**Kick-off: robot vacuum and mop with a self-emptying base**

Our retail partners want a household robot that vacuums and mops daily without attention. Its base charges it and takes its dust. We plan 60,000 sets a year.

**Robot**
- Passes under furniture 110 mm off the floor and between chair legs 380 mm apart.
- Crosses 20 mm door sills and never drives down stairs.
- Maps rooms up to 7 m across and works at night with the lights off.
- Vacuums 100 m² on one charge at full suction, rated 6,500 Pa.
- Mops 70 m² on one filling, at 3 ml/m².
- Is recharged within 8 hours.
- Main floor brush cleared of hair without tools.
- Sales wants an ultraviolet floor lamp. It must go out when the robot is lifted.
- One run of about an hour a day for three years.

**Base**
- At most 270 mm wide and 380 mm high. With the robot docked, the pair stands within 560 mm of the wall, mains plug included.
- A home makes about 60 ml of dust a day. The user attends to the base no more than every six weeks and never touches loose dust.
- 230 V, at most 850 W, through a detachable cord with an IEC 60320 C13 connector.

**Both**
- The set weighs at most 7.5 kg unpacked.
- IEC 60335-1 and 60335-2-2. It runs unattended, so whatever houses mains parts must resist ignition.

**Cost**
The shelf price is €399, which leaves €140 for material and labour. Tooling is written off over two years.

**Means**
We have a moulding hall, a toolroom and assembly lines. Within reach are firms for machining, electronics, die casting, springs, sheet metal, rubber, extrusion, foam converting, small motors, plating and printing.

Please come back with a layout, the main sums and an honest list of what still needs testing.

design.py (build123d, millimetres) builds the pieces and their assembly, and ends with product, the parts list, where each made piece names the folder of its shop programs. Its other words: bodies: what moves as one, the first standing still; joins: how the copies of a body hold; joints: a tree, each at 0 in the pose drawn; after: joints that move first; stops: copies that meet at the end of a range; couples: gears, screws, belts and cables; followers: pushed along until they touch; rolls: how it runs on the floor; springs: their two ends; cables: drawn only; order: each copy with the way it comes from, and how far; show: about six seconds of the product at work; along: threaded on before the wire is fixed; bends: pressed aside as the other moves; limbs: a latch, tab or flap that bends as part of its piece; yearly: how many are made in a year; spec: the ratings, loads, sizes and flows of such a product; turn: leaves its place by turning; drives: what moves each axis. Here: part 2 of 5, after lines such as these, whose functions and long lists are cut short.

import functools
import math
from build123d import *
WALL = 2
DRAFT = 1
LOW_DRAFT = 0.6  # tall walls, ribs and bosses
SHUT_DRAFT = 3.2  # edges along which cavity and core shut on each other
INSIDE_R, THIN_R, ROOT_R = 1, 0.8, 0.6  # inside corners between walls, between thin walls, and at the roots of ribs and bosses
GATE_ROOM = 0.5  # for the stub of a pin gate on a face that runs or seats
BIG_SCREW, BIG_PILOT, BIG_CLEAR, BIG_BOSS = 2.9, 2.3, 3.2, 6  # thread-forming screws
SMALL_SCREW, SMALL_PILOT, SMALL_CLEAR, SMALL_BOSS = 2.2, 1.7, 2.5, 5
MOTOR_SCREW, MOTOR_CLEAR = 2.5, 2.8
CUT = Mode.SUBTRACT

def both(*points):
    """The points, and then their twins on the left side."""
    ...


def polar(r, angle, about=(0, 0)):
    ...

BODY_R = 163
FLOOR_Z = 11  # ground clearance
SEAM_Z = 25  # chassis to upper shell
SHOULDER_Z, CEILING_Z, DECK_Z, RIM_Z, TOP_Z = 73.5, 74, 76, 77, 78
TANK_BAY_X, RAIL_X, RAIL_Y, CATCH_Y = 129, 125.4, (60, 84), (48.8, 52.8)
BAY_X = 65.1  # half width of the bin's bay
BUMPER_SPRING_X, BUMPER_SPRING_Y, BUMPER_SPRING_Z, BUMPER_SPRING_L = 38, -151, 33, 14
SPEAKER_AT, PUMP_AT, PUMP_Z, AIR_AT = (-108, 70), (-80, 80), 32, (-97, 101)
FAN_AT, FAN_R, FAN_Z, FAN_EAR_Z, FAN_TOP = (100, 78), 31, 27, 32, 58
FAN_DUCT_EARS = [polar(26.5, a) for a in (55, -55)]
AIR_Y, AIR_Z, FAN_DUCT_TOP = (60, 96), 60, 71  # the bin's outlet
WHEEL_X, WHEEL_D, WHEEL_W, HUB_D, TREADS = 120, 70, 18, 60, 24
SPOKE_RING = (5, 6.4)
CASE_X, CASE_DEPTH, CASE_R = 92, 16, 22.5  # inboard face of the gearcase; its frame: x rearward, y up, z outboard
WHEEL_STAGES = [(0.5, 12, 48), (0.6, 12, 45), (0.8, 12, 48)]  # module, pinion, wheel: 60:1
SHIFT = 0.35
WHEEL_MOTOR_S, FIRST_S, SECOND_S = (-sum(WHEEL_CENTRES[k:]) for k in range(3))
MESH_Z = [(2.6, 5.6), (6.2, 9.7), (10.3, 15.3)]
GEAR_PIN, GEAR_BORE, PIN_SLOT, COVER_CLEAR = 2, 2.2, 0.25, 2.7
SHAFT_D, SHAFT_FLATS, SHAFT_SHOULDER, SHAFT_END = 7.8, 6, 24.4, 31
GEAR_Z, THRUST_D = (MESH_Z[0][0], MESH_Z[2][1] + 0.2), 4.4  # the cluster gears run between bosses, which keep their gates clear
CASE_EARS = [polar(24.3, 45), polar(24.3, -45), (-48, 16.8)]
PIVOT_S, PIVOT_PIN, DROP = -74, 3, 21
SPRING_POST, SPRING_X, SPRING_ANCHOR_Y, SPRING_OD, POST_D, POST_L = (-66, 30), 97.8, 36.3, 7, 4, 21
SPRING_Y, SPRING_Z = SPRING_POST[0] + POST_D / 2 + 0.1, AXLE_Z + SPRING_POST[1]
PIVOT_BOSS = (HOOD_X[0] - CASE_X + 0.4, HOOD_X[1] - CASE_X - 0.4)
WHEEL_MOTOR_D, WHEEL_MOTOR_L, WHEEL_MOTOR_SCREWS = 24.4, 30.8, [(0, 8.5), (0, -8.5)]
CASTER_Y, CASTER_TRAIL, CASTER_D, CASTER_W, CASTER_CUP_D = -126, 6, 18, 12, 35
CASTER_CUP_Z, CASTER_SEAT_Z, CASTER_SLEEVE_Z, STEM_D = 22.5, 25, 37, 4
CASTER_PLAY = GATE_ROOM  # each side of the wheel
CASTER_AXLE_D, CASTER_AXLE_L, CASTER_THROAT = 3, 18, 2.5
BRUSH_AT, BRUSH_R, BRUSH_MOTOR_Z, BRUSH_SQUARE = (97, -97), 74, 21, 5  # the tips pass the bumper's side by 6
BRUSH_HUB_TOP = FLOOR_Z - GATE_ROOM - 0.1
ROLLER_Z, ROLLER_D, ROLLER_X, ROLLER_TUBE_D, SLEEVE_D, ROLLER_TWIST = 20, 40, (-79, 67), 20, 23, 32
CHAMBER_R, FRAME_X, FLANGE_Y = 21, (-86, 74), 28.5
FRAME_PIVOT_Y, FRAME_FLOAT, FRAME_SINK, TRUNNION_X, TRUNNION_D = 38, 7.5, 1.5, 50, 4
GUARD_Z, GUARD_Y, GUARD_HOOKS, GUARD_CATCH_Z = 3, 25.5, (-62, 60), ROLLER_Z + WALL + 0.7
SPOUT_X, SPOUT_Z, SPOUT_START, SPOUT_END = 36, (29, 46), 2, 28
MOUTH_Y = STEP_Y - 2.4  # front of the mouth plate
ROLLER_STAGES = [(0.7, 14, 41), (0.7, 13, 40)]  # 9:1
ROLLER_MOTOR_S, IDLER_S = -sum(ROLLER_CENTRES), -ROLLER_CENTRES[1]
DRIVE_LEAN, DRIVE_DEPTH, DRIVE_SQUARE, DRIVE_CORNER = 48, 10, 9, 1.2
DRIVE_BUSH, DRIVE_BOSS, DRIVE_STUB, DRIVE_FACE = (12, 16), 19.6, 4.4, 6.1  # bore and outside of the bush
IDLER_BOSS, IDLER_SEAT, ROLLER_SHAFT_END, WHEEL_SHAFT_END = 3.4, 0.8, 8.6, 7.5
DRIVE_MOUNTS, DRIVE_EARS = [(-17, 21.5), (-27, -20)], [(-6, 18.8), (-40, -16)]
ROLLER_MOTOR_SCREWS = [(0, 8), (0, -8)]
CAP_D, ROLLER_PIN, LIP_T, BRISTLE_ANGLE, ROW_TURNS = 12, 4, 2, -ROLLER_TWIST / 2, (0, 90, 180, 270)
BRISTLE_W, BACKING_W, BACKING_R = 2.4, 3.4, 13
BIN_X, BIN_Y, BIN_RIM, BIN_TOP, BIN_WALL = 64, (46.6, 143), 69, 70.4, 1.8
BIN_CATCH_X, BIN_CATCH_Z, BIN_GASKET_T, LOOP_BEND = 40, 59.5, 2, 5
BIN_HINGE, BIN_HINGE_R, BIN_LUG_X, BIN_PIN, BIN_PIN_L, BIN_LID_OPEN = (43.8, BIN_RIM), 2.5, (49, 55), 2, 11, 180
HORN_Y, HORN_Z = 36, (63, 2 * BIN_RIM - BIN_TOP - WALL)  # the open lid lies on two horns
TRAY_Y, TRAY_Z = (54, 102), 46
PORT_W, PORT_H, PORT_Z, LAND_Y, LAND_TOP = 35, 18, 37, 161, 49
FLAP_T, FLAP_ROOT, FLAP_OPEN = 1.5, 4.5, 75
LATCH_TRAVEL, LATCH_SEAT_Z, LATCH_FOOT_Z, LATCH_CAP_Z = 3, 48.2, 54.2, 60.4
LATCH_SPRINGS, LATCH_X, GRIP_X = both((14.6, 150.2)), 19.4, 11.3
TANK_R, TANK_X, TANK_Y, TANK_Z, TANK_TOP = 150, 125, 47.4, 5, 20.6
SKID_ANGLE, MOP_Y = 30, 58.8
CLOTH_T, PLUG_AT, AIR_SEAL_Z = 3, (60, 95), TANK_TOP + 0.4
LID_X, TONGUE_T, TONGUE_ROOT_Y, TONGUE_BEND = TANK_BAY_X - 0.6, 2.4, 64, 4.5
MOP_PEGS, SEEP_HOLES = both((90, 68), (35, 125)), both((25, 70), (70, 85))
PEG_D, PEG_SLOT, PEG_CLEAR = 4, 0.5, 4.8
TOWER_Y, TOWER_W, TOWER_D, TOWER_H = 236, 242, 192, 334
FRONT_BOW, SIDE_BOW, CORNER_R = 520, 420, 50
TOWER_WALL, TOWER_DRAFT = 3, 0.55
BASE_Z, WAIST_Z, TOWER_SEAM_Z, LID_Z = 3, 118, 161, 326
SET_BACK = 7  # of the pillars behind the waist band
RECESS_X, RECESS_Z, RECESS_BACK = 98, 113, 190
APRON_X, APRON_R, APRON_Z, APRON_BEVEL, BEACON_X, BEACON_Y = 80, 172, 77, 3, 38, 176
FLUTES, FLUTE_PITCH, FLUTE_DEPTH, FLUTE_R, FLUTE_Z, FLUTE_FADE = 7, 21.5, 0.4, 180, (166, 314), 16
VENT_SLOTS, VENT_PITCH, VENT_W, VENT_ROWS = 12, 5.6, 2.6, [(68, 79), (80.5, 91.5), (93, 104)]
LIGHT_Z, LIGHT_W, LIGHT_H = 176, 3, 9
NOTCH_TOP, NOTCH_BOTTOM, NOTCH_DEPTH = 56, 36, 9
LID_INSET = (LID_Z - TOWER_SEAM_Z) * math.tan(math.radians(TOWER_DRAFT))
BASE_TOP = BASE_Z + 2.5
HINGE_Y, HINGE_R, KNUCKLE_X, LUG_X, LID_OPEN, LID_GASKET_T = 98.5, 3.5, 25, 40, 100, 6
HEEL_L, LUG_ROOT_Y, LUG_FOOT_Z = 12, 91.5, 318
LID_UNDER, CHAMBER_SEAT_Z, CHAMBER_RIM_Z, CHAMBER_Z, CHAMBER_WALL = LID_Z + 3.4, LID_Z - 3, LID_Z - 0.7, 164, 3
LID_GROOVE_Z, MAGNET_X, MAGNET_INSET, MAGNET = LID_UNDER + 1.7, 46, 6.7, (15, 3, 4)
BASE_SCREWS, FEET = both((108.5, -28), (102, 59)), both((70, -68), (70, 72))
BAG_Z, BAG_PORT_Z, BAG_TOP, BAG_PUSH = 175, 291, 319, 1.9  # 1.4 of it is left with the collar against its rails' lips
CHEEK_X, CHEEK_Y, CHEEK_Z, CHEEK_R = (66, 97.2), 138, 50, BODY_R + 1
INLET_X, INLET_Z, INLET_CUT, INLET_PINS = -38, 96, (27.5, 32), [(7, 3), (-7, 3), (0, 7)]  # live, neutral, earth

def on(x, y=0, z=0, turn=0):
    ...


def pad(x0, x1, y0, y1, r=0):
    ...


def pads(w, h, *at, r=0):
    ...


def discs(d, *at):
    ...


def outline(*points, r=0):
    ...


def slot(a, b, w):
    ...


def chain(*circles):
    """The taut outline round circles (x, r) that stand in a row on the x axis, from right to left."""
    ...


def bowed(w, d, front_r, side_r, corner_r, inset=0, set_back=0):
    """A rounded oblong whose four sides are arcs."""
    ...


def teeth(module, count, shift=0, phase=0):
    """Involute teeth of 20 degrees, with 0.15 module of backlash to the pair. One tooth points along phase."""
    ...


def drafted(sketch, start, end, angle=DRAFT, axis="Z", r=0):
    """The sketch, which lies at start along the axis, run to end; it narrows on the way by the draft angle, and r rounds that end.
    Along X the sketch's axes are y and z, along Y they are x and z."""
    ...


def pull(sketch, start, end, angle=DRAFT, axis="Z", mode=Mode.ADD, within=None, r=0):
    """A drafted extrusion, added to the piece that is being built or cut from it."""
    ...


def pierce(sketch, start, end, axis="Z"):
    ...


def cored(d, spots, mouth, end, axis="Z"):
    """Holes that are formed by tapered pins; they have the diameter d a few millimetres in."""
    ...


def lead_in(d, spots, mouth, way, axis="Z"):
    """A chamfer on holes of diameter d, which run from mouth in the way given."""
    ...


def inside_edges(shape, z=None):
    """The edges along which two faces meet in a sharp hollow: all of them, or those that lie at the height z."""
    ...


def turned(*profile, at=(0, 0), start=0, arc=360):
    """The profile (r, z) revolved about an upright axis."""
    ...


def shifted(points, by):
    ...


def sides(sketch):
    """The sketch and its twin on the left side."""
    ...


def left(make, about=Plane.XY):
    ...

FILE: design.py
def wheel_case_outline(inset=0):
    return chain((0, CASE_R - inset), (WHEEL_MOTOR_S, 13.8 - inset))


def make_right_gearcase():
    pivot, pins, thrust = (PIVOT_S, 0), [(FIRST_S, 0), (SECOND_S, 0)], GEAR_Z[0] - 0.2
    with BuildPart() as case:
        pull(wheel_case_outline() + discs(SMALL_BOSS + 0.2, *CASE_EARS), 0, CASE_DEPTH)
        pull(outline((PIVOT_S - 3.6, 1), (WHEEL_MOTOR_S, 1), (WHEEL_MOTOR_S, 12), (SPRING_POST[0] + 3.6, SPRING_POST[1] - 1), (SPRING_POST[0] - 3.8, SPRING_POST[1] + 0.6)) + discs(8, SPRING_POST), 0, WALL, 0)
        pull(discs(POST_D + 0.25, SPRING_POST), WALL, POST_L, LOW_DRAFT)  # it reaches 3.5 past the lift switch's plunger
        pull(discs(4.4, *pins), 0, -0.8)  # floors of the gear pins' seats
        pull(discs(8, pivot), 0, PIVOT_BOSS[1], LOW_DRAFT)
        pull(discs(8, pivot), 0, PIVOT_BOSS[0])
        pull(pad(PIVOT_S + 2, PIVOT_S + 5.6, -3, 3), 0, CASE_DEPTH, LOW_DRAFT)
        pull(wheel_case_outline(1.7), CASE_DEPTH, WALL, mode=CUT, r=THIN_R)
        pull(discs(THRUST_D, *pins), WALL, thrust)
        pull(discs(11.4) - discs(SHAFT_D + 0.2), WALL, 5, 0)  # inner bearing of the output gear
        for end in PIVOT_BOSS:
            cored(PIVOT_PIN + 0.28, [pivot], end, sum(PIVOT_BOSS) / 2)
        pierce(discs(6.6, (WHEEL_MOTOR_S, 0)) + discs(MOTOR_CLEAR, *shifted(WHEEL_MOTOR_SCREWS, (WHEEL_MOTOR_S, 0))) + discs(GEAR_PIN - 0.04, *pins), 0, thrust)
        lead_in(GEAR_PIN, pins, thrust, -1)
        cored(SMALL_PILOT, CASE_EARS, CASE_DEPTH, CASE_DEPTH - 6)
        pull(discs(2.4, *CASE_EARS), 0, CASE_DEPTH - 7.6, mode=CUT)
    return case.part


def make_left_gearcase():
    return left(make_right_gearcase)


def make_right_gearcase_cover():
    thrust = GEAR_Z[1] + 0.2 - CASE_DEPTH
    with BuildPart() as cover:
        pull(wheel_case_outline() + discs(SMALL_BOSS + 0.2, *CASE_EARS) - discs(9.2, (PIVOT_S, 0)), 0, WALL, 0)
        pull(discs(15.8), WALL, 7)
        pull(discs(THRUST_D, (FIRST_S, 0), (SECOND_S, 0)), 0, thrust)
        pierce(discs(11.91), 0, 7)  # seat of the 8 x 12 flanged bush, and its lead-in
        pull(discs(12.6), 7, 4.9, 8, mode=CUT)
        # The second gear's pin locates the cover, and the first one clocks it in a slot
        seats = lambda d: discs(d, (SECOND_S, 0)) + slot((FIRST_S - PIN_SLOT, 0), (FIRST_S + PIN_SLOT, 0), d)
        pierce(seats(GEAR_PIN + 0.05) + discs(COVER_CLEAR, *CASE_EARS), thrust, WALL)
        pull(seats(GEAR_PIN + 0.65), thrust, thrust + 0.6, 30, mode=CUT)
    return cover.part


def make_left_gearcase_cover():
    return left(make_right_gearcase_cover)


def pinion(stage, z0, end, shaft, phase):
    """Its bore is blind, so that it stops on the shaft's end."""
    with BuildPart() as gear:
        extrude(Pos(0, 0, z0) * teeth(stage[0], stage[1], SHIFT, phase), end + 1 - z0)
        pierce(discs(shaft - 0.04), z0, end)
        lead_in(shaft, [(0, 0)], z0, 1)
    return gear.part


def make_wheel_pinion():
    return pinion(WHEEL_STAGES[0], MESH_Z[0][0] - 0.2, WHEEL_SHAFT_END, 2, 15)


def cluster_gear(stage, phase, hub):
    """The wheel of one stage with the pinion of the next; a hub at one end spans the rest of the case."""
    (m0, _, wheel), (m1, small, _) = WHEEL_STAGES[stage : stage + 2]
    (z0, z1), (_, z2) = MESH_Z[stage : stage + 2]
    with BuildPart() as gear:
        extrude(Pos(0, 0, z0) * teeth(m0, wheel, -SHIFT), z1 - z0)
        extrude(Pos(0, 0, z1) * teeth(m1, small, SHIFT, phase), z2 - z1 + 0.2)
        pull(discs(5), *hub)
        pierce(discs(GEAR_BORE), 0, CASE_DEPTH)
    return gear.part


def make_first_gear():
    return cluster_gear(0, 0, (MESH_Z[1][1], GEAR_Z[1]))


def make_second_gear():
    return cluster_gear(1, 15, (MESH_Z[1][0], GEAR_Z[0]))


def shaft_end(play=0):
    return discs(SHAFT_D - 0.4 + play) & pad(-5, 5, -(SHAFT_FLATS + play) / 2, (SHAFT_FLATS + play) / 2)


def make_output_gear():
    (module, _, count), (z0, z1) = WHEEL_STAGES[2], MESH_Z[2]
    with BuildPart() as gear:
        extrude(Pos(0, 0, z0) * teeth(module, count, -SHIFT), z1 - z0)
        pull(discs(32) - discs(11), z1, z1 - 2.6, 3, mode=CUT)
        pull(discs(11), z1, CASE_DEPTH - 0.2, 5)
        pull(discs(SHAFT_D), WALL + 0.2, SHAFT_SHOULDER - 1.2, 0)
        pull(discs(SHAFT_D), SHAFT_SHOULDER - 1.2, SHAFT_SHOULDER, 5)
        pull(shaft_end(), SHAFT_SHOULDER, SHAFT_END, LOW_DRAFT)
        pull(discs(4.4), WALL, 19, mode=CUT)
        cored(BIG_PILOT, [(0, 0)], SHAFT_END, 19)
    return gear.part


def make_wheel_hub():
    """Its origin is the wheel's middle; +z is outboard."""
    web, half = CASE_X + SHAFT_END - WHEEL_X, WHEEL_W / 2 - 0.5
    with BuildPart() as hub:
        add(turned((HUB_D / 2 - 1.8, -half), (HUB_D / 2 - 0.15, -half), (HUB_D / 2, web), (HUB_D / 2 - 0.1, half), (HUB_D / 2 - 1.8, half), (HUB_D / 2 - 1.9, web + WALL), (0, web + WALL), (0, web), (HUB_D / 2 - 1.95, web)))
        pull(discs(12), web, CASE_X + SHAFT_SHOULDER - WHEEL_X)
        fillet(inside_edges(hub.part), INSIDE_R)
        pull(discs(HUB_D + 1) - discs(HUB_D - 2), web, web + 1.2, 0)  # a ring that bites into the tyre
        with BuildSketch() as spokes:
            Circle(SPOKE_RING[1])
            with PolarLocations(17.2, 8):
                Rectangle(23, 1.4)
            Circle(SPOKE_RING[0], mode=CUT)
        pull(spokes.sketch, web + WALL, half)
        pull(shaft_end(0.06), CASE_X + SHAFT_SHOULDER - WHEEL_X, web, LOW_DRAFT, mode=CUT)
        pierce(discs(BIG_CLEAR), web, half)
        pierce(shaft_end() & pad(-5, 5, -1.2, 1.2), web, web + GATE_ROOM)  # clears the gate on the shaft's end
    return hub.part


def make_tyre():
    with BuildPart() as tyre:
        ring = discs(WHEEL_D) - discs(HUB_D - 1.4)  # stretched over the hub
        extrude(ring, WHEEL_W / 2, both=True)
        for side, phase in ((1, 0), (-1, 180 / TREADS)):
            with BuildSketch() as grooves:
                with PolarLocations(WHEEL_D / 2, TREADS, phase + 90 / TREADS):
                    Rectangle(4, 3)
            pierce(grooves.sketch, side, side * WHEEL_W / 2)
    return tyre.part


def coil(outer, wire, length):
    with BuildPart() as spring:
        extrude(discs(outer) - discs(outer - 2 * wire), length)
    return spring.part


SUSPENSION_SPRING = dict(outer=SPRING_OD, wire=0.9, length=SPRING_ANCHOR_Y - SPRING_Y)
BUMPER_SPRING = dict(outer=6, wire=0.4, length=BUMPER_SPRING_L - 0.1)
LATCH_SPRING = dict(outer=6, wire=0.45, length=LATCH_CAP_Z - LATCH_SEAT_Z)


def make_suspension_spring():
    return coil(**SUSPENSION_SPRING)


def make_bumper_spring():
    return coil(**BUMPER_SPRING)


def make_latch_spring():
    return coil(**LATCH_SPRING)


# ================================================================ caster and side brushes
def caster_skid():
    """What is cut off the cup's leading side, so that it rides up a step."""
    return drafted(outline((-40, 16), (-19, 16), (-3.5, 6), (-40, 6)), -40, 40, 0, "X")


def make_caster_cup():
    ceiling, cheek, stop = CASTER_CUP_Z - WALL, CASTER_W / 2 + CASTER_PLAY, CASTER_AXLE_L / 2 + CASTER_PLAY
    with BuildPart() as cup:
        pull(discs(CASTER_CUP_D), 6, CASTER_CUP_Z)
        pull(discs(9), CASTER_CUP_Z, CASTER_SEAT_Z)
        pull(discs(CASTER_CUP_D - 3.2), 6, ceiling, mode=CUT, r=INSIDE_R)
        # Two cheeks carry the axle, and a rib outside each stops its end
        for wall in (pad(cheek, cheek + 2, -16, 16), pad(cheek + 1, 17, CASTER_TRAIL - 0.8, CASTER_TRAIL + 0.8)):
            pull(sides(wall), ceiling, 6, LOW_DRAFT, within=drafted(discs(CASTER_CUP_D - 1.5), 6, ceiling))
        add(caster_skid(), mode=CUT)
        pierce(discs(STEM_D - 0.05), ceiling, CASTER_SEAT_Z)
        pierce(discs(CASTER_AXLE_D - 0.05, (CASTER_TRAIL, CASTER_D / 2)), -stop, stop, "X")
        # The axle snaps up between two fingers in each cheek, so that the wheel pulls out for clearing hair
        lip = CASTER_THROAT / 2
        throat = outline(*shifted([*both((1.8, 6))[::-1], (lip, 7.2), *both((lip, CASTER_D / 2)), (-lip, 7.2)], (CASTER_TRAIL, 0)))
        pierce(throat, -stop, stop, "X")
        pull(pads(20, 1.3, *shifted([(0, 3.7), (0, -3.7)], (0, CASTER_TRAIL))), 6, 15, mode=CUT)
    return cup.part


def make_caster_wheel():
    with BuildPart() as wheel:
        with BuildSketch(Plane.XZ):
            with BuildLine():
                ThreePointArc((CASTER_D / 2 - 1, -CASTER_W / 2), (CASTER_D / 2, 0), (CASTER_D / 2 - 1, CASTER_W / 2))
                Polyline((CASTER_D / 2 - 1, CASTER_W / 2), (1.6, CASTER_W / 2), (1.6, -CASTER_W / 2), (CASTER_D / 2 - 1, -CASTER_W / 2))
            make_face()
        revolve(axis=Axis.Z)
        for side in (1, -1):
            pull(discs(13.2) - discs(7), side * CASTER_W / 2, side, mode=CUT)
    return wheel.part


def make_brush_hub():
    with BuildPart() as hub:
        with BuildSketch() as star:
            Circle(12)
            with PolarLocations(17, 3):
                Rectangle(14, 5.6)
        pull(star.sketch, 5.6, 9)
        add(turned((0, 9), (11.9, 9), (10, BRUSH_HUB_TOP), (0, BRUSH_HUB_TOP)))
        pull(discs(21), 5.6, 8.6, mode=CUT)
        pull(discs(9.4), 8.6, 4.5)
        with BuildSketch() as channels:
            with PolarLocations(17.5, 3):
                Rectangle(15, 3)
        pierce(channels.sketch, 5.6, 7.8)
        pierce(pads(BRUSH_SQUARE + 0.06, BRUSH_SQUARE + 0.06, (0, 0)), 6, 11)
        pierce(discs(MOTOR_CLEAR), 4, 6)
    return hub.part


def make_bristle_tuft():
    with BuildPart() as tuft:
        for x, w, z0, z1 in ((12, 3, 5.6, 7.8), (24.5, 3, 5.6, 7.8), (44, 5, 1.8, 3.6), (60, 7, 0, 1.4), (BRUSH_R - 0.2, 9, 0, 1.2)):
            with BuildSketch(Plane.YZ.offset(x)):
                add(pad(-w / 2, w / 2, z0, z1))
        loft(ruled=True)
    return tuft.part


# ================================================================ roller unit
def on_drive(s, t):
    """y and z of a point of the roller's gearcase."""
    return polar(math.hypot(s, t), math.degrees(math.atan2(t, s)) - DRIVE_LEAN, (0, ROLLER_Z))


def chamber(r, x0, x1):
    return drafted(discs(2 * r, (0, ROLLER_Z)) & pad(-30, 30, ROLLER_Z, 60), x0, x1, 0, "X")


def spout_outline(grow=0):
    return pad(-SPOUT_X - grow, SPOUT_X + grow, SPOUT_Z[0] - grow, SPOUT_Z[1] + grow, 4 + grow)


def make_roller_frame():
    (x0, x1), (top, front) = FRAME_X, [on_drive(*p) for p in DRIVE_MOUNTS]
    ends = lambda inset: drafted(pad(x0 + inset, x1 - inset, -60, 60), ROLLER_Z, 60, LOW_DRAFT)
    with BuildPart() as frame:
        add(chamber(CHAMBER_R + WALL, x0 - 1, x1) & drafted(pad(x0, x1 + 5, -60, 60), ROLLER_Z, 60, LOW_DRAFT))
        pull(outline(*both((FLANGE_Y, ROLLER_Z))[::-1], (FLANGE_Y, ROLLER_Z + WALL), (0, ROLLER_Z + WALL + 0.3), (-FLANGE_Y, ROLLER_Z + WALL)), x0, x1, 0, "X")
        fillet(inside_edges(frame.part).filter_by(Axis.X), INSIDE_R)
        spout = drafted(spout_outline(0.27), SPOUT_START, SPOUT_END, LOW_DRAFT, "Y")
        add(spout.fillet(WALL, spout.edges().group_by(Axis.Y)[0]))
        fillet(inside_edges(frame.part).filter_by_position(Axis.Z, SPOUT_Z[0] - 1, SPOUT_Z[1]), INSIDE_R)
        # Two bosses on webs carry the gearcase
        for (y, z), foot in ((top, 40), (front, ROLLER_Z)):
            lug = discs(BIG_BOSS, (y, z)) + outline((y - BIG_BOSS / 2, z), (y - 3.2, foot), (y + 3.2, foot), (y + BIG_BOSS / 2, z))
            pull(lug, x1 - 9, x1, 0, "X", within=drafted(pad(x1 - 8, x1 + 5, -60, 60), foot, 60))
        pull(outline((front[0], ROLLER_Z), (-19, ROLLER_Z), (-19, front[1] + 2), (front[0], front[1] + 2)), x1 - 3, x1, 0, "X", within=drafted(pad(x1 - WALL, x1 + 5, -60, 60), ROLLER_Z, 60))
        pull(discs(3.2, (x1 - 4, front[0])), ROLLER_Z, front[1] - 2.8, mode=CUT)
        for side in (1, -1):
            arm = slot((24.5, ROLLER_Z), (FRAME_PIVOT_Y, ROLLER_Z), 8) & pad(0, 60, ROLLER_Z, 30) + discs(8, (FRAME_PIVOT_Y, ROLLER_Z))
            pull(arm, side * (TRUNNION_X - 3.2), side * (TRUNNION_X - 0.2), 0, "X")
            pull(discs(TRUNNION_D, (FRAME_PIVOT_Y, ROLLER_Z)), side * (TRUNNION_X - 1), side * (TRUNNION_X + 3.5), 0, "X")
        room = (chamber(CHAMBER_R, x0, x1) & ends(WALL)).solid()
        add(room.fillet(INSIDE_R, room.edges().group_by(Axis.Z)[-1]), mode=CUT)
        pull(spout_outline(-1.7), SPOUT_END, SPOUT_START + WALL, LOW_DRAFT, "Y", CUT, r=INSIDE_R)
        pierce(discs(CAP_D + 0.1, (0, ROLLER_Z)), x0 - 1, x0 + 3, "X")
        pierce(discs(DRIVE_BOSS + 0.2, (0, ROLLER_Z)), x1 - 3, x1, "X")
        pierce(discs(BIG_PILOT, top, front), x1 - 9, x1, "X")
        pierce(pads(10.6, 2.6, *[(x, side * (GUARD_Y - 1.2)) for x in GUARD_HOOKS for side in (1, -1)]), ROLLER_Z, ROLLER_Z + 2 * WALL)
    return frame.part


def guard_body(inset=0):
    section = outline((-GUARD_Y + inset, ROLLER_Z), (-GUARD_Y + 0.2 + inset, 11 + inset / 2), (-19 + inset / 2, GUARD_Z + inset), (GUARD_Y - 0.4 - inset, GUARD_Z + inset), (GUARD_Y - inset, ROLLER_Z))
    return drafted(section, -100, 100, 0, "X") & drafted(pad(FRAME_X[0] + inset, FRAME_X[1] - inset, -40, 40), ROLLER_Z, 0, LOW_DRAFT)


def make_roller_guard():
    """Its four barbs are ramped both ways: a pull at one side frees it."""
    catch = GUARD_CATCH_Z
    with BuildPart() as guard:
        add(guard_body() - guard_body(1.8))
        fillet(inside_edges(guard.part), INSIDE_R)
        pierce(pad(ROLLER_X[0] - 1, ROLLER_X[1] + 1, -14.5, 14.5, 2), GUARD_Z, GUARD_Z + 1.8)
        pierce(discs(CAP_D + 0.1, (0, ROLLER_Z)), FRAME_X[0] - 1, FRAME_X[0] + 3, "X")
        pierce(discs(DRIVE_BOSS + 0.2, (0, ROLLER_Z)), FRAME_X[1] - 3, FRAME_X[1] + 1, "X")
        for side in (1, -1):
            hook = outline(*[(side * (GUARD_Y + y), z) for y, z in ((-1.5, ROLLER_Z), (0, ROLLER_Z), (0, catch - 0.7), (0.7, catch), (0.7, catch + 0.4), (-0.5, catch + 2.4), (-1.4, catch + 2.4))])
            for x in GUARD_HOOKS:
                pull(hook, x - 5, x + 5, 0, "X")
                pull(pads(1.4, 4, (x - 5.7, side * (GUARD_Y - 1)), (x + 5.7, side * (GUARD_Y - 1))), ROLLER_Z, 12, LOW_DRAFT, mode=CUT)  # slits free the latch
    return guard.part


def make_guard_lip():
    with BuildPart() as lip:
        extrude(pad(*ROLLER_X, 16, 22, 1), LIP_T)
    return lip.part


def drive_outline(inset=0):
    return chain((0, 16.8 - inset), (IDLER_S, 17.2 - inset), (ROLLER_MOTOR_S, 14 - inset))


def make_roller_gearcase():
    with BuildPart() as case:
        pull(drive_outline() + discs(SMALL_BOSS + 0.4, *DRIVE_EARS), 0, DRIVE_DEPTH)
        for s, t in DRIVE_MOUNTS:
            pull(slot((s, t / 2), (s, t), 7), 0, WALL, 0)
        pull(drive_outline(1.6), DRIVE_DEPTH, WALL, mode=CUT, r=THIN_R)
        pull(discs(DRIVE_BOSS), 0, -3)
        pierce(discs(DRIVE_BUSH[1] - 0.1), -3, WALL)  # seat of the 12 x 16 flanged bush
        lead_in(DRIVE_BUSH[1] - 0.05, [(0, 0)], -3, 1)
        pull(discs(4.4, (IDLER_S, 0)), WALL, IDLER_BOSS)
        pierce(discs(GEAR_PIN - 0.03, (IDLER_S, 0)), IDLER_SEAT, IDLER_BOSS)
        lead_in(GEAR_PIN, [(IDLER_S, 0)], IDLER_BOSS, -1)
        pierce(discs(10.1, (ROLLER_MOTOR_S, 0)) + discs(MOTOR_CLEAR, *shifted(ROLLER_MOTOR_SCREWS, (ROLLER_MOTOR_S, 0))), 0, WALL)
        cored(SMALL_PILOT, DRIVE_EARS, DRIVE_DEPTH, 1.4)
        pierce(discs(BIG_CLEAR, *DRIVE_MOUNTS), 0, WALL)
    return case.part


def make_roller_gearcase_cover():
    with BuildPart() as cover:
        pull(drive_outline() + discs(SMALL_BOSS + 0.4, *DRIVE_EARS), 0, WALL, 0)
        pierce(discs(GEAR_PIN + 0.05, (IDLER_S, 0)) + discs(DRIVE_STUB + 0.2) + discs(SMALL_CLEAR, *DRIVE_EARS), 0, WALL)
        lead_in(GEAR_PIN + 0.05, [(IDLER_S, 0)], 0, 1)
        lead_in(DRIVE_STUB + 0.2, [(0, 0)], 0, 1)
        pierce(discs(12, (IDLER_S, 0)) - discs(THRUST_D, (IDLER_S, 0)) + discs(4, (ROLLER_MOTOR_S, 0)), 0, GATE_ROOM - 0.1)  # clear of the gears' gates
    return cover.part

def make_roller_pinion():
    return pinion(ROLLER_STAGES[0], 5.4, ROLLER_SHAFT_END, 2.3, 0)


def make_roller_idler():
    (m0, _, wheel), (m1, small, _) = ROLLER_STAGES
    with BuildPart() as gear:
        extrude(Pos(0, 0, 6.6) * teeth(m0, wheel, -SHIFT), DRIVE_DEPTH - 6.8)
        extrude(Pos(0, 0, WALL + 0.2) * teeth(m1, small, SHIFT, 180 / small), 4.4)
        pierce(discs(GEAR_BORE), 0, DRIVE_DEPTH)
        pierce(discs(4.8), 0, IDLER_BOSS + 0.3)
    return gear.part


def drive_square(play=0):
    return pads(DRIVE_SQUARE + play, DRIVE_SQUARE + play, (0, 0), r=DRIVE_CORNER)


def make_roller_gear():
    """It runs in the bush and, with a shouldered stub, in the cover."""
    with BuildPart() as gear:
        extrude(Pos(0, 0, WALL + 0.2) * teeth(ROLLER_STAGES[1][0], ROLLER_STAGES[1][2], -SHIFT), DRIVE_FACE - WALL - 0.2)
        pierce(discs(22), 4.3, DRIVE_FACE)
        pull(discs(6.6), 4.3, DRIVE_DEPTH - 0.2)
        pull(discs(DRIVE_STUB), DRIVE_DEPTH - 0.2, DRIVE_DEPTH + WALL, 0)
        pull(discs(DRIVE_BUSH[0] - 0.2), WALL + 0.2, -4.6, 0)
        pull(drive_square(), -4.6, -10.5, LOW_DRAFT)
        pull(drive_square(-0.2), -10.5, -13.5, 8)  # the nose lets the roller tilt off
        pull(discs(5.8), -13.5, WALL + 0.2, mode=CUT)
        pull(discs(3), WALL + 0.2, DRIVE_DEPTH - 1.8, mode=CUT)
    return gear.part


ROLLER_L = ROLLER_X[1] - ROLLER_X[0]


def make_roller_tube():
    with BuildPart() as tube:
        extrude(discs(ROLLER_TUBE_D) - discs(ROLLER_TUBE_D - 4), ROLLER_L / 2, both=True)
    return tube.part


def roller_end():
    """A flange that keeps hair off the bearing, on a spigot that is cemented into the tube."""
    pull(discs(27), 0, WALL, 0)
    pull(discs(ROLLER_TUBE_D - 4.05), 0, -7, LOW_DRAFT)


def make_roller_drive_end():
    with BuildPart() as end:
        roller_end()
        pull(discs(DRIVE_BUSH[1] + 1) - discs(DRIVE_BUSH[0] + 1.6), WALL, WALL + 0.9, 0)  # thrust face on the bush
        pull(drive_square(0.25), WALL, -7, LOW_DRAFT, mode=CUT)
        pull(drive_square(0.8), WALL, WALL - 0.6, 30, mode=CUT)
    return end.part


def make_roller_idle_end():
    with BuildPart() as end:
        roller_end()
        pull(discs(ROLLER_TUBE_D - 7.6), -7, 0, mode=CUT)
        pull(discs(8), 0, -6)
        pierce(discs(ROLLER_PIN - 0.05), WALL - 6.5, WALL)
        pull(discs(ROLLER_PIN + 0.5), WALL, WALL - 1.1, 15, mode=CUT)
    return end.part


def make_roller_cap():
    with BuildPart() as cap:
        pull(discs(17), 0, 2.2, 0)
        pull(discs(CAP_D), 2.2, 5.2, 0)
        pull(discs(7.4), 5.2, 6.9)
        pierce(discs(9.6) - discs(7.4), 2.2, 5.2)
        pierce(discs(ROLLER_PIN + 0.2), 0, 5.6)
    return cap.part


def chevron(section, angle):
    """A section that winds from the roller's middle to both ends."""
    half = Solid.extrude_linear_with_rotation(Rot(0, 0, angle) * section.face(), (0, 0, 0), (0, 0, ROLLER_L / 2 - 1), ROLLER_TWIST)
    return half + half.mirror(Plane.XY)


def make_roller_blades():
    """Between the blades, pairs of hooked lips form the T-slots of the bristle rows."""
    root, top, back, neck = SLEEVE_D / 2 - 1, BACKING_R + 1.5, BACKING_W / 2 + 0.05, BRISTLE_W / 2 + 0.05
    lip = [(root, back), (BACKING_R + 0.05, back), (BACKING_R + 0.05, neck), (top, neck), (top, back + 1.1), (root, back + 2)]
    with BuildPart() as blades:
        extrude(discs(SLEEVE_D) - discs(ROLLER_TUBE_D - 0.5), ROLLER_L / 2, both=True)  # stretched over the tube
        for angle in (BRISTLE_ANGLE + turn for turn in ROW_TURNS):
            add(chevron(pad(root, ROLLER_D / 2 - 0.2, -0.7, 0.7), angle - ROW_TURNS[1] / 2))
            add([chevron(outline(*[(r, side * t) for r, t in lip]), angle) for side in (1, -1)])
    return blades.part


def make_bristle_row():
    with BuildPart() as row:
        add(chevron(pad(SLEEVE_D / 2 - 1, BACKING_R, -BACKING_W / 2, BACKING_W / 2) + pad(BACKING_R, ROLLER_D / 2, -BRISTLE_W / 2, BRISTLE_W / 2), BRISTLE_ANGLE))
        pierce(discs(SLEEVE_D), -ROLLER_L / 2, ROLLER_L / 2)
    return row.part


def make_bellows():
    folds = ((SPOUT_END - 4, 0), (SPOUT_END + 0.5, 0), (SPOUT_END + 4, 2.6), (SPOUT_END + 7.5, 0), (MOUTH_Y - THIN_R, 0))
    with BuildPart() as bellows:
        for skin, mode in ((1, Mode.ADD), (-0.1, CUT)):
            for y, fold in folds:
                with BuildSketch(Plane.XZ.offset(-y)):
                    add(spout_outline(fold + skin))
            loft(ruled=True, mode=mode)
    return bellows.part


def make_mouth_plate():
    back, foot = MOUTH_Y + WALL, ROLLER_Z + 2.2
    with BuildPart() as plate:
        pull(pad(-BAY_X + 0.3, BAY_X - 0.3, foot, CEILING_Z - 0.1), MOUTH_Y, back, 0, "Y")
        pierce(sides(pad(BIN_LUG_X[0] - 1, BAY_X, HORN_Z[0] - 1, CEILING_Z)), MOUTH_Y, back, "Y")  # room for the bin's hinges
        pull(spout_outline(), MOUTH_Y, MOUTH_Y - 5, LOW_DRAFT, "Y")
        fillet(inside_edges(plate.part).filter_by_position(Axis.Z, *SPOUT_Z), THIN_R)
        pull(sides(pad(TRUNNION_X, TRUNNION_X + 3, foot, foot + 2.4)), MOUTH_Y, FRAME_PIVOT_Y - 4, LOW_DRAFT, "Y")  # feet that shut the trunnions in
        pull(spout_outline(-1.7), back, MOUTH_Y - 5, LOW_DRAFT, "Y", CUT)
    return plate.part


def make_mouth_gasket():
    with BuildPart() as gasket:
        extrude(Pos(0, -sum(SPOUT_Z) / 2) * (spout_outline(3) - spout_outline(-1.7)), 3.5)
    return gasket.part


# ================================================================ fan duct, bin and tank
def fan_duct_outline(inset=0, mouth=0):
    return pad(BAY_X + 0.2 - mouth, FAN_AT[0], AIR_Y[0] - WALL + inset, AIR_Y[1] + WALL - inset) + discs(AIR_Y[1] - AIR_Y[0] + 2 * (WALL - inset), FAN_AT)


def make_fan_duct():
    ears = shifted(FAN_DUCT_EARS, FAN_AT)
    with BuildPart() as duct:
        pull(fan_duct_outline(), FAN_TOP, FAN_DUCT_TOP, LOW_DRAFT)
        for ear in ears:
            pull(slot(FAN_AT, ear, 7), FAN_TOP, FAN_TOP + WALL, 0)
        pull(fan_duct_outline(WALL - 0.1, 3), FAN_DUCT_TOP, AIR_Z, LOW_DRAFT, mode=CUT)
        pierce(discs(30, FAN_AT) + discs(MOTOR_CLEAR, *ears), FAN_TOP, AIR_Z)
    return duct.part


def make_fan_duct_lid():
    with BuildPart() as lid:
        pull(fan_duct_outline(0.15), FAN_DUCT_TOP, FAN_DUCT_TOP + 1.8, 0)
        pull(fan_duct_outline(WALL + 0.1, -3) - fan_duct_outline(WALL + 1.2, 3), FAN_DUCT_TOP, FAN_DUCT_TOP - 1, 0)  # tongue
    return lid.part


def make_fan_gasket():
    half = (AIR_Y[1] - AIR_Y[0]) / 2
    with BuildPart() as gasket:
        extrude(pad(-half - WALL, half + WALL, -7.4, 7.4, 1) - pad(-half + 1, half - 1, -4.4, 4.4, 1), 2)
    return gasket.part


def bin_body(inset=0):
    return drafted(pad(-BIN_X + inset, BIN_X - inset, BIN_Y[0] + inset, BIN_Y[1] - inset, 3 - inset / 2), BIN_RIM, SEAM_Z + inset, LOW_DRAFT)


def outlet(grow=0):
    """The notch in the bin's right wall, seen from above."""
    return pad(BIN_X - 6, BIN_X + 1, AIR_Y[0] + 1 - grow, AIR_Y[1] - 1 + grow)


def outlet_notch(grow=0):
    return drafted(outlet(grow), BIN_RIM, AIR_Z + 0.5 - grow, SHUT_DRAFT)


def make_bin():
    with BuildPart() as body:
        add(bin_body() - bin_body(BIN_WALL))
        fillet(inside_edges(body.part), INSIDE_R)
        pull(sides(pads(4, 1.5, *[(BIN_X - 3.2, y) for y in (TRAY_Y[0] + 3, TRAY_Y[1] - 3)])), SEAM_Z + 1, TRAY_Z, LOW_DRAFT)  # the filter tray stands on these
        pull(sides(pads(3, 1.8, *[(BIN_X - 2.6, y) for y in (TRAY_Y[0] - 0.8, TRAY_Y[1] + 0.8)])), SEAM_Z + 1, TRAY_Z + 6, LOW_DRAFT)
        pierce(spout_outline(-1.7), BIN_Y[0] - 1, BIN_Y[0] + 3, "Y")
        pierce(pad(-14.5, 14.5, PORT_Z - 7.5, PORT_Z + FLAP_ROOT - 0.5, 2), BIN_Y[1] - 3, BIN_Y[1] + 1, "Y")
        pull(pads(1.4, 12, *both((20.4, PORT_Z))) + pads(6, 1.4, *both((11, 48.9), (34, 27.7))), BIN_Y[1] - 1, BIN_Y[1] + 0.8, 0, "Y")  # ribs locate the tail for welding
        add(outlet_notch(1.8), mode=CUT)
        barb = outline(*shifted([(-0.5, 0), (0.8, 0.05), (0.8, 0.6), (-0.5, 2.8)], (BIN_Y[1], BIN_CATCH_Z)))  # for the lid's loops
        lug = discs(2 * BIN_HINGE_R, BIN_HINGE) + pad(BIN_HINGE[0] - BIN_HINGE_R, BIN_Y[0] + 1, HORN_Z[0], BIN_RIM) + pad(HORN_Y, BIN_Y[0], *HORN_Z)
        for side in (1, -1):
            pull(barb, side * (BIN_CATCH_X - 2.7), side * (BIN_CATCH_X + 2.7), 0, "X")
            pull(lug, side * BIN_LUG_X[0], side * BIN_LUG_X[1], 0, "X")
            pierce(discs(BIN_PIN - 0.04, BIN_HINGE), side * (BIN_LUG_X[0] + 1), side * BIN_LUG_X[1], "X")
            lead_in(BIN_PIN, [BIN_HINGE], side * BIN_LUG_X[1], -side, "X")
    return body.part


def bin_lid_outline():
    return pad(-BIN_X, BIN_X, BIN_Y[0], BIN_Y[1] - 0.3, 3)


def make_bin_lid():
    """It turns on two pins at the front. A finger under the tabs at the rear springs the loops off their barbs."""
    (y, z), rear, top = BIN_HINGE, BIN_Y[1], BIN_TOP + WALL
    knuckle = discs(2 * BIN_HINGE_R, BIN_HINGE) + pad(y - BIN_HINGE_R, y + BIN_HINGE_R, z, top) + pad(y, BIN_Y[0] + 1, BIN_TOP, top)
    with BuildPart() as lid:
        pull(bin_lid_outline() + pads(10, 9, *both((BIN_CATCH_X, rear + 3.5)), r=1), BIN_TOP, top)
        pull(pads(100, 1.4, *shifted([(0, 10), (0, -10)], (0, sum(TRAY_Y) / 2))), BIN_TOP, AIR_Z - 0.4, LOW_DRAFT)  # ribs hold the filter down, and lie along the air's way
        pull(pads(10, 1.5, *both((BIN_CATCH_X, rear + 0.85))), BIN_TOP, BIN_CATCH_Z - 2, LOW_DRAFT)
        pierce(pads(6, 3, *both((BIN_CATCH_X, BIN_CATCH_Z + 1.5))), rear, rear + 2, "Y")
        for side in (1, -1):
            inner, outer = side * (BIN_LUG_X[1] + 0.3), side * (BIN_LUG_X[0] + 1 + BIN_PIN_L)
            pull(knuckle, inner, outer, 0, "X")
            pierce(discs(BIN_PIN + 0.2, BIN_HINGE), inner, outer, "X")
    return lid.part


def make_bin_gasket():
    """It lies on the rims of both bin and tray, so that no dust gets round the filter."""
    with BuildPart() as gasket:
        extrude(bin_lid_outline() - tray_outline(3) - outlet() - pad(-BIN_X + 4, BIN_X - 4, TRAY_Y[1] + 2, BIN_Y[1] - 4, 2), BIN_GASKET_T)
    return gasket.part


def tray_outline(inset=0):
    return pad(-BIN_X + BIN_WALL + 0.15 + inset, BIN_X - BIN_WALL - 0.15 - inset, TRAY_Y[0] + inset, TRAY_Y[1] - inset, 4 - inset)


def tray_body():
    """With a lip that reaches through the bin's notch to the fan's gasket."""
    return drafted(tray_outline(), BIN_RIM, TRAY_Z, LOW_DRAFT) + (outlet_notch(1.6) & bin_body())


def make_filter_tray():
    with BuildPart() as tray:
        add(tray_body())
        pull(tray_outline(1.5), BIN_RIM, TRAY_Z + 1.5, LOW_DRAFT, mode=CUT, r=THIN_R)
        pierce(pads(16.5, 18, *[(19 * i - 47.5, sum(TRAY_Y) / 2 + j * 10.2) for i in range(6) for j in (-1, 1)], r=2), TRAY_Z, TRAY_Z + 1.5)
        add(outlet_notch(), mode=CUT)
    return tray.part


def make_foam_filter():
    with BuildPart() as foam:
        extrude(tray_outline(1.8), 3)
    return foam.part


def port_outline(grow=0):
    return pad(-PORT_W / 2 - grow, PORT_W / 2 + grow, PORT_Z - PORT_H / 2 - grow, PORT_Z + PORT_H / 2 + grow, 3 + grow)


def tail_body(inset=0):
    block = drafted(pad(-BIN_X - 0.3 + inset, BIN_X + 0.3 - inset, SEAM_Z + inset, BIN_TOP + WALL + 0.3 - inset), BIN_Y[1] - 1, 170, LOW_DRAFT, "Y")
    lean = (BIN_RIM - SEAM_Z) * math.tan(math.radians(LOW_DRAFT))
    land = [(LAND_Y - inset, SEAM_Z), (LAND_Y - inset, LAND_TOP + inset), (170, LAND_TOP + inset + 0.5)]  # flat for the tower's seal
    behind = drafted(outline((BIN_Y[1] - lean - inset, SEAM_Z), *land, (170, 80), (BIN_Y[1] - inset, 80), (BIN_Y[1] - inset, BIN_RIM)), -70, 70, 0, "X")
    return block & behind & drafted(discs(2 * (BODY_R - inset)), SEAM_Z - 1, 80, LOW_DRAFT)


def latch_slot():
    return drafted(pad(-10.5, 10.5, BIN_TOP, CEILING_Z), BIN_Y[1] - 1, BIN_Y[1] + 3.2, SHUT_DRAFT, "Y")


def finger_ways():
    """To the tabs of the bin's lid."""
    return drafted(pads(16, 31, *both((BIN_CATCH_X, CEILING_Z)), r=2.5), 170, BIN_Y[1] - 1, SHUT_DRAFT, "Y")


def make_bin_tail():
    with BuildPart() as tail:
        add(tail_body() - tail_body(BIN_WALL))
        fillet(inside_edges(tail.part), INSIDE_R)
        pull(port_outline(WALL), 170, BIN_Y[1] - 1, LOW_DRAFT, "Y", within=tail_body())
        pull(pad(-LATCH_X + 0.6, LATCH_X - 0.6, PORT_Z + PORT_H / 2 - 3, LATCH_SEAT_Z + 0.2), 170, BIN_Y[1] + 1, LOW_DRAFT, "Y", within=tail_body())  # the springs' seat
        pull(sides(pad(LATCH_X + 0.2, LATCH_X + 2.2, LATCH_FOOT_Z - 2, BIN_TOP + 1.2)), 170, BIN_Y[1] + 3.2, LOW_DRAFT, "Y", within=tail_body())  # the latch's guides
        fillet(inside_edges(tail.part).filter_by_position(Axis.Z, LATCH_FOOT_Z, CEILING_Z), ROOT_R)
        pull(port_outline(0.2), 165, BIN_Y[1] - 2, LOW_DRAFT, "Y", CUT)
        pierce(pad(-GRIP_X - 0.3, GRIP_X + 0.3, LATCH_FOOT_Z - LATCH_TRAVEL, BIN_TOP, 0.3), 157, 170, "Y")
        add([latch_slot(), finger_ways()], mode=CUT)
    return tail.part


def make_bin_latch():
    """A fingertip lies in its tray, 19 wide and 13 or more high, presses it down and pulls on its lip."""
    y0, y1, foot, top = BIN_Y[1] + 0.3, BIN_Y[1] + 2.9, LATCH_FOOT_Z, LATCH_CAP_Z + 1.8
    with BuildPart() as latch:
        pull(pad(-LATCH_X - 3.4, LATCH_X + 3.4, y0, y1), foot, BIN_TOP + 0.45, LOW_DRAFT)
        pull(pad(-10, 10, y0 + 0.2, y1 - 0.2), BIN_TOP, DECK_Z - 0.5, LOW_DRAFT)  # nose, and its lead-in of 45 degrees
        pierce(outline((y0, CEILING_Z - 0.5), (y0 + 2.5, DECK_Z), (y0, DECK_Z)), -11, 11, "X")
        pull(pad(-GRIP_X, GRIP_X, y0 + 1, BODY_R - 0.8, 1), foot, foot + 3.2)
        pull(pad(-LATCH_X, LATCH_X, y0 + 1, LATCH_SPRINGS[0][1] + 4.8, 1), foot, top)
        pull(pad(1.6 - GRIP_X, GRIP_X - 1.6, y1, BODY_R - 2.6), top, foot + 1.6, mode=CUT)
        pull(discs(6.8, *LATCH_SPRINGS), foot, LATCH_CAP_Z, mode=CUT)
    return latch.part


def make_bin_flap():
    with BuildPart() as flap:
        extrude(Pos(0, -PORT_Z) * port_outline(-0.5), FLAP_T)
    return flap.part


def tank_outline(inset=0, front=TANK_Y):
    with BuildSketch() as sketch:
        Circle(TANK_R - inset)
        add(pad(-TANK_X + inset, TANK_X - inset, front + inset, 200), mode=Mode.INTERSECT)
        fillet(sketch.vertices(), 5 - inset)
    return sketch.sketch


def skid(inset=0):
    """The wedge under the tank's front, which lifts the mop over a sill."""
    z = lambda y: FLOOR_Z + 0.2 + inset / math.cos(math.radians(SKID_ANGLE)) - (y - TANK_Y) * math.tan(math.radians(SKID_ANGLE))
    return drafted(outline((40, z(40)), (70, z(70)), (40, z(70))), -TANK_R, TANK_R, 0, "X")


def make_tank():
    floor = TANK_Z + 1.8
    with BuildPart() as tank:
        add(drafted(tank_outline(), TANK_TOP, TANK_Z, 2) - skid())
        add(drafted(tank_outline(1.8), TANK_TOP, floor, 2) - skid(1.8), mode=CUT)
        fillet(inside_edges(tank.part), INSIDE_R)
        pull(discs(PEG_CLEAR + 3.4, *MOP_PEGS), floor, floor + 4.5)
        pull(pads(1.4, 56, *both((45, 88))) + pads(1.4, 70, (0, 98)), floor, TANK_TOP, LOW_DRAFT)  # baffles
        fillet(inside_edges(tank.part, floor), ROOT_R)
        # The mop plate's right front peg locates it, the left one clocks it in a slot, and the rear ones stand clear
        (x, y), fit = MOP_PEGS[0], PEG_D + 0.1
        pierce(discs(fit, (x, y)) + slot((-x - PEG_SLOT, y), (-x + PEG_SLOT, y), fit) + discs(PEG_CLEAR, *MOP_PEGS[1::2]), TANK_Z, floor + 2.7)
        pierce(discs(1.2, *SEEP_HOLES), TANK_Z, floor)
    return tank.part


def make_tank_lid():
    top, nail = TANK_TOP + WALL, (PLUG_AT[0], PLUG_AT[1] + 11)
    with BuildPart() as lid:
        with BuildSketch() as plate:
            add(tank_outline() + pad(-LID_X, LID_X, TONGUE_ROOT_Y, RAIL_Y[1] + 2))
            # Two sprung tongues, whose ramps drop into the chassis' notches
            front, rear = CATCH_Y
            add(sides(outline((LID_X - TONGUE_T, TONGUE_ROOT_Y), (LID_X - TONGUE_T, front + 0.2), (LID_X, front + 0.2), (LID_X + 1.4, rear - 1.6), (LID_X + 1.4, rear - 0.7), (LID_X, rear + 0.05), (LID_X, TONGUE_ROOT_Y))))
        pull(plate.sketch, TANK_TOP, top, 0)
        pierce(outline((TANK_Y - 0.1, top - 0.9), (TANK_Y + 0.9, top + 0.1), (TANK_Y - 0.1, top + 0.1)), -TANK_X, TANK_X, "X")  # it clears the fillet in the chassis' bay
        pull(tank_outline(2.05) - tank_outline(3.2), TANK_TOP, TANK_TOP - 1.2, 0)  # tongue for the weld
        pull(discs(25.6, PLUG_AT) + discs(13.6, nail), TANK_TOP, TANK_TOP - WALL)
        pull(discs(12.4, AIR_AT), TANK_TOP, AIR_SEAL_Z - 1.8)
        pierce(discs(22, PLUG_AT) + discs(10, nail), TANK_TOP, top)
        pierce(discs(9.4, AIR_AT), AIR_SEAL_Z, top)
        pierce(discs(14, PLUG_AT) + discs(2, AIR_AT), TANK_TOP - WALL, top)
    return lid.part


def make_tank_plug():
    with BuildPart() as plug:
        add(turned((0, 1.6), (10.5, 1.6), (10.5, 0), (7.3, 0), (7.3, -2.1), (7.7, -2.6), (6.4, -4.5), (5, -4.5), (5, 0), (0, 0)))  # its bead snaps under the lid
    return plug.part


def make_air_seal():
    with BuildPart() as seal:
        extrude(discs(9) - discs(3), 3)
    return seal.part


def make_mop_plate():
    with BuildPart() as plate:
        pull(tank_outline(0.6, MOP_Y), TANK_Z, CLOTH_T)
        add(skid(), mode=CUT)
        pull(discs(PEG_D, *MOP_PEGS), TANK_Z, TANK_Z + 4, 0)
        chamfer(plate.edges().group_by(Axis.Z)[-1], 0.4)
        pierce(discs(7, *SEEP_HOLES), CLOTH_T, TANK_Z)
    return plate.part


def make_mop_cloth():
    with BuildPart() as cloth:
        extrude(tank_outline(1, MOP_Y + 1.5), CLOTH_T)
    return cloth.part


# ================================================================ tower
@functools.cache
def plan(inset=0, set_back=0):
    return bowed(TOWER_W, TOWER_D, FRONT_BOW, SIDE_BOW, CORNER_R, inset, set_back)


def lean(z):
    """How far the tower's skin lies inside its widest outline, at the seam."""
    return abs(z - TOWER_SEAM_Z) * math.tan(math.radians(TOWER_DRAFT))


def pillars(inset=0, top=WAIST_Z):
    return drafted(plan(lean(top) + 0.6 + inset, SET_BACK), top, BASE_Z, TOWER_DRAFT)


def footprint(inset=0):
    """What passes through the lower shell's narrow end."""
    return plan(lean(BASE_Z) + 0.6 + TOWER_WALL + 0.2 + inset, SET_BACK)


def lower_shell_body(inset=0):
    step = WAIST_Z + 0.9 * inset
    return drafted(plan(inset), TOWER_SEAM_Z, step, TOWER_DRAFT, r=inset) + pillars(inset, step + inset)


def inlet_place():
    r = FRONT_BOW - lean(INLET_Z) - 0.45
    turn = math.degrees(math.asin(-INLET_X / r))
    return Pos(*polar(r, 90 + turn, (0, TOWER_D / 2 - FRONT_BOW)), INLET_Z) * Rot(0, 0, turn + 180) * Rot(90, 0, 0)


def recess_opening():
    return outline((-RECESS_X - 1.2, -5), (RECESS_X + 1.2, -5), (RECESS_X, RECESS_Z), (-RECESS_X, RECESS_Z), r=4)


def make_lower_shell():
    with BuildPart() as shell:
        add(lower_shell_body() - lower_shell_body(TOWER_WALL))
        pull(plan(1.6) - plan(TOWER_WALL), TOWER_SEAM_Z, TOWER_SEAM_Z + 3, 0)  # lap
        pierce(recess_opening(), -110, -55, "Y")
        vents = lambda z0, z1: pads(VENT_W, z1 - z0, *[(VENT_PITCH * (k - VENT_SLOTS / 2 + 1), (z0 + z1) / 2) for k in range(VENT_SLOTS)])
        for side in (1, -1):
            add(drafted(vents(VENT_ROWS[0][0], VENT_ROWS[-1][1]), side * 105, side * 130, 0, "X") - pillars(1.2), mode=CUT)  # two bars lie deeper in the slots
            for row in VENT_ROWS:
                pierce(vents(*row), side * 105, side * 130, "X")
        back = RECESS_BACK + WALL - TOWER_Y
        with BuildSketch() as rib:  # behind the fascia, with a rounded root
            add(pad(RECESS_X - 3.5, 125, back, back + 3.2) + (pad(105, 125, back - 5, back + 8) - footprint(-0.3)))
            fillet(rib.vertices().filter_by_position(Axis.Y, back - 1, back + 4).filter_by_position(Axis.X, 105, 120), TOWER_WALL / 2)
        pull(sides(rib.sketch), BASE_TOP, 100, TOWER_DRAFT, within=pillars(1.5))
        # Bosses for the base, and the cut-out for an IEC 60320 inlet
        for x, y in BASE_SCREWS:
            pull(discs(BIG_BOSS + 0.4, (x, y)) + pad(x, math.copysign(125, x), y - 1, y + 1), BASE_TOP, BASE_TOP + 9, LOW_DRAFT, within=pillars(1.5))
        cored(BIG_PILOT, BASE_SCREWS, BASE_TOP + 9, BASE_TOP)
        pierce(pads(INLET_CUT[0] + 0.2, INLET_CUT[1], (INLET_X + 0.1, INLET_Z), r=1.5), 80, 110, "Y")
    return shell.part


def upper_shell_body(inset=0, top=LID_Z):
    return drafted(plan(inset), TOWER_SEAM_Z, top, TOWER_DRAFT)


def notch(grow=0):
    """The finger notch under the lid's front edge."""
    top, bottom, z = NOTCH_TOP / 2 + grow, NOTCH_BOTTOM / 2 + grow / 2, LID_Z - NOTCH_DEPTH - grow
    shape = outline((-top - 4, LID_Z + 4), (-top - 4, LID_Z - 0.6), (-top + 3, LID_Z - 1.6 - grow), (-bottom, z), (bottom, z), (top - 3, LID_Z - 1.6 - grow), (top + 4, LID_Z - 0.6), (top + 4, LID_Z + 4))
    return drafted(shape, -110, -70, 0, "Y") - drafted(plan(8.6 + grow), z - 1, LID_Z + 5)


def light_outline(grow=0):
    return slot((0, LIGHT_Z - (LIGHT_H - LIGHT_W) / 2), (0, LIGHT_Z + (LIGHT_H - LIGHT_W) / 2), LIGHT_W + 2 * grow)


def magnet_place(side, z=0):
    """Under the lid's front edge, beside the finger notch."""
    r = FRONT_BOW - MAGNET_INSET
    turn = math.degrees(math.asin(side * MAGNET_X / r))
    return on(*polar(r, turn - 90, (0, FRONT_BOW - TOWER_D / 2)), z, turn)


def flute(k):
    """The cutter of one of the front's shallow flutes, which fade out at both ends."""
    low, high = (z - TOWER_SEAM_Z for z in FLUTE_Z)
    ends = FLUTE_R - FLUTE_DEPTH - 0.1
    cutter = turned((FLUTE_R - 4, low), (ends, low), (FLUTE_R, low + FLUTE_FADE), (FLUTE_R, high - FLUTE_FADE), (ends, high), (FLUTE_R - 4, high), at=(0, FLUTE_DEPTH - FLUTE_R), start=85, arc=10)
    return on(0, FRONT_BOW - TOWER_D / 2, 0, math.degrees(k * FLUTE_PITCH / FRONT_BOW)) * Pos(0, -FRONT_BOW, TOWER_SEAM_Z) * Rot(-TOWER_DRAFT, 0, 0) * cutter


def make_tower_shell():
    hinge = (HINGE_Y, LID_Z)
    with BuildPart() as shell:
        add(upper_shell_body())
        add(upper_shell_body(TOWER_WALL, CHAMBER_SEAT_Z - 2.5), mode=CUT)
        pierce(plan(), TOWER_SEAM_Z, TOWER_SEAM_Z + 0.5)  # shadow line of the seam
        pierce(plan(1.45), TOWER_SEAM_Z, TOWER_SEAM_Z + 3)
        pierce(plan(LID_INSET + 2.6), CHAMBER_SEAT_Z, LID_Z)  # seat of the bag chamber
        pierce(plan(11.2), CHAMBER_SEAT_Z - 2.5, CHAMBER_SEAT_Z)
        pull(plan(11.2 - INSIDE_R), CHAMBER_SEAT_Z, CHAMBER_SEAT_Z - INSIDE_R - 0.2, 45, mode=CUT)  # room for the fillet under its flange
        add(notch(2.2) & upper_shell_body(1, CHAMBER_SEAT_Z))
        add(notch(), mode=CUT)
        for k in range(FLUTES):
            add(flute(k - FLUTES // 2), mode=CUT)
        pierce(light_outline(0.1), -110, -85, "Y")
        for side in (1, -1):  # nibs that locate the magnets
            pull(magnet_place(side) * pads(1.4, MAGNET[1], *both((MAGNET[0] / 2 + 0.85, 0))), CHAMBER_SEAT_Z, CHAMBER_SEAT_Z + 1.5)
        for side in (1, -1):  # hinge lugs
            lug = discs(2 * HINGE_R, hinge) + outline((LUG_ROOT_Y, LID_Z - 0.3), (LUG_ROOT_Y, LUG_FOOT_Z), polar(HINGE_R, -45, hinge), (HINGE_Y, LID_Z - 0.3))
            pull(lug, side * (KNUCKLE_X + 0.3), side * LUG_X, 0, "X")
        pierce(discs(2.95, hinge), -LUG_X, LUG_X, "X")
        lead_in(3, [hinge], LUG_X, -1, "X")
    return shell.part


def make_tower_lid():
    hinge = (HINGE_Y, LID_Z)
    with BuildPart() as lid:
        # Skirt, chamfered rim and the slope down to the dished panel
        pull(plan(LID_INSET), LID_Z, LID_Z + 5, 0.5)
        pull(plan(LID_INSET + 5 * math.tan(math.radians(0.5))), LID_Z + 5, TOWER_H, 56)
        pull(plan(LID_INSET + 9), TOWER_H, TOWER_H - 2.3, 58, mode=CUT)
        pull(plan(LID_INSET + 2.4), LID_Z, LID_UNDER, mode=CUT)
        pierce(plan(LID_INSET + 3.4) - plan(LID_INSET + 8), LID_UNDER, LID_GROOVE_Z)
        field = drafted(plan(15.6), LID_UNDER, BAG_TOP, LOW_DRAFT)  # ribs carry the blower's suction
        pull(pads(1.4, 200, *both(*[(x, 0) for x in range(10, 100, 20)])), LID_UNDER, BAG_TOP + 0.6, LOW_DRAFT, within=field)
        pull(pads(240, 1.4, *[(0, y) for y in range(-70, 80, 20)]), LID_UNDER, BAG_TOP + 0.6, LOW_DRAFT, within=field)
        pierce(plan() - plan(LID_INSET + 0.6), LID_Z, LID_Z + 0.5)  # shadow line
        # The knuckle's long heel stops the open lid on the shell's back
        gap = HINGE_Y - TOWER_D / 2 + lean(LID_Z - HEEL_L)
        toe = polar(math.hypot(gap, HEEL_L), LID_OPEN - 90 - math.degrees(math.atan2(gap, HEEL_L)), hinge)
        heel = outline(polar(HINGE_R, -80, hinge), toe, (toe[0] + 0.1, LID_Z + 0.5), (toe[0], LID_Z + 1.3), (HINGE_Y, LID_Z + 1.6))
        knuckle = discs(2 * HINGE_R, hinge) + heel + outline((LUG_ROOT_Y + 1, LID_Z + 0.5), (HINGE_Y, LID_Z + 0.5), polar(HINGE_R, 75, hinge), (LUG_ROOT_Y + 1, LID_Z + 5))
        pull(knuckle, -KNUCKLE_X, KNUCKLE_X, 0, "X")
        pierce(discs(3.2, hinge), -KNUCKLE_X, KNUCKLE_X, "X")
    return lid.part


def make_lid_gasket():
    with BuildPart() as gasket:
        extrude(plan(8.4) - plan(14.6), LID_GASKET_T)  # very soft foam, which the magnets squeeze by a third
    return gasket.part


LIGHT_Y = -TOWER_D / 2 + lean(LIGHT_Z)


def make_light_guide():
    with BuildPart() as guide:
        pull(light_outline(), LIGHT_Y + TOWER_WALL + 0.1, LIGHT_Y, DRAFT, "Y")
        pull(pad(-5, 5, LIGHT_Z - 8, LIGHT_Z + 8, 1), LIGHT_Y + TOWER_WALL + 0.1, LIGHT_Y + TOWER_WALL + 1.8, 0, "Y")
    return guide.part


def recess(grow=0):
    """The docking recess, in the robot's frame."""
    return drafted(pad(-RECESS_X + 2 - grow, RECESS_X - 2 + grow, -10, RECESS_Z - 2 + grow, 2 + grow), 145, RECESS_BACK + grow, LOW_DRAFT, "Y")


def cheek_outline(inset=0):
    return sides(pad(CHEEK_X[0] + inset, CHEEK_X[1] - inset, -10, CHEEK_Z - inset))


def apron(inset=0):
    """The hollow wall behind the robot's tail, with the beacon's housing on it, and two cheeks that centre and stop the robot."""
    back, r, z = RECESS_BACK + 0.5 + 1.5 * inset, APRON_R + inset, APRON_Z - APRON_BEVEL - 0.4 * inset
    low = drafted(pad(-APRON_X + inset, APRON_X - inset, -10, APRON_Z - inset, 3 - inset), back, 145, LOW_DRAFT, "Y") - turned((0, -20), (r, -20), (r, z), (r + 8, z + 8), (0, z + 8))
    cheeks = drafted(cheek_outline(inset), back, CHEEK_Y + inset, LOW_DRAFT, "Y") - drafted(discs(2 * (CHEEK_R + inset)), -20, 90, 0)
    return low + cheeks + drafted(pad(-BEACON_X + inset, BEACON_X - inset, APRON_Z - 5, RECESS_Z - 1 - 1.5 * inset), back, BEACON_Y + inset, LOW_DRAFT, "Y")


def behind_pillars(inset=0):
    return Pos(0, TOWER_Y) * drafted(footprint(inset), -15, WAIST_Z + 5, 0)
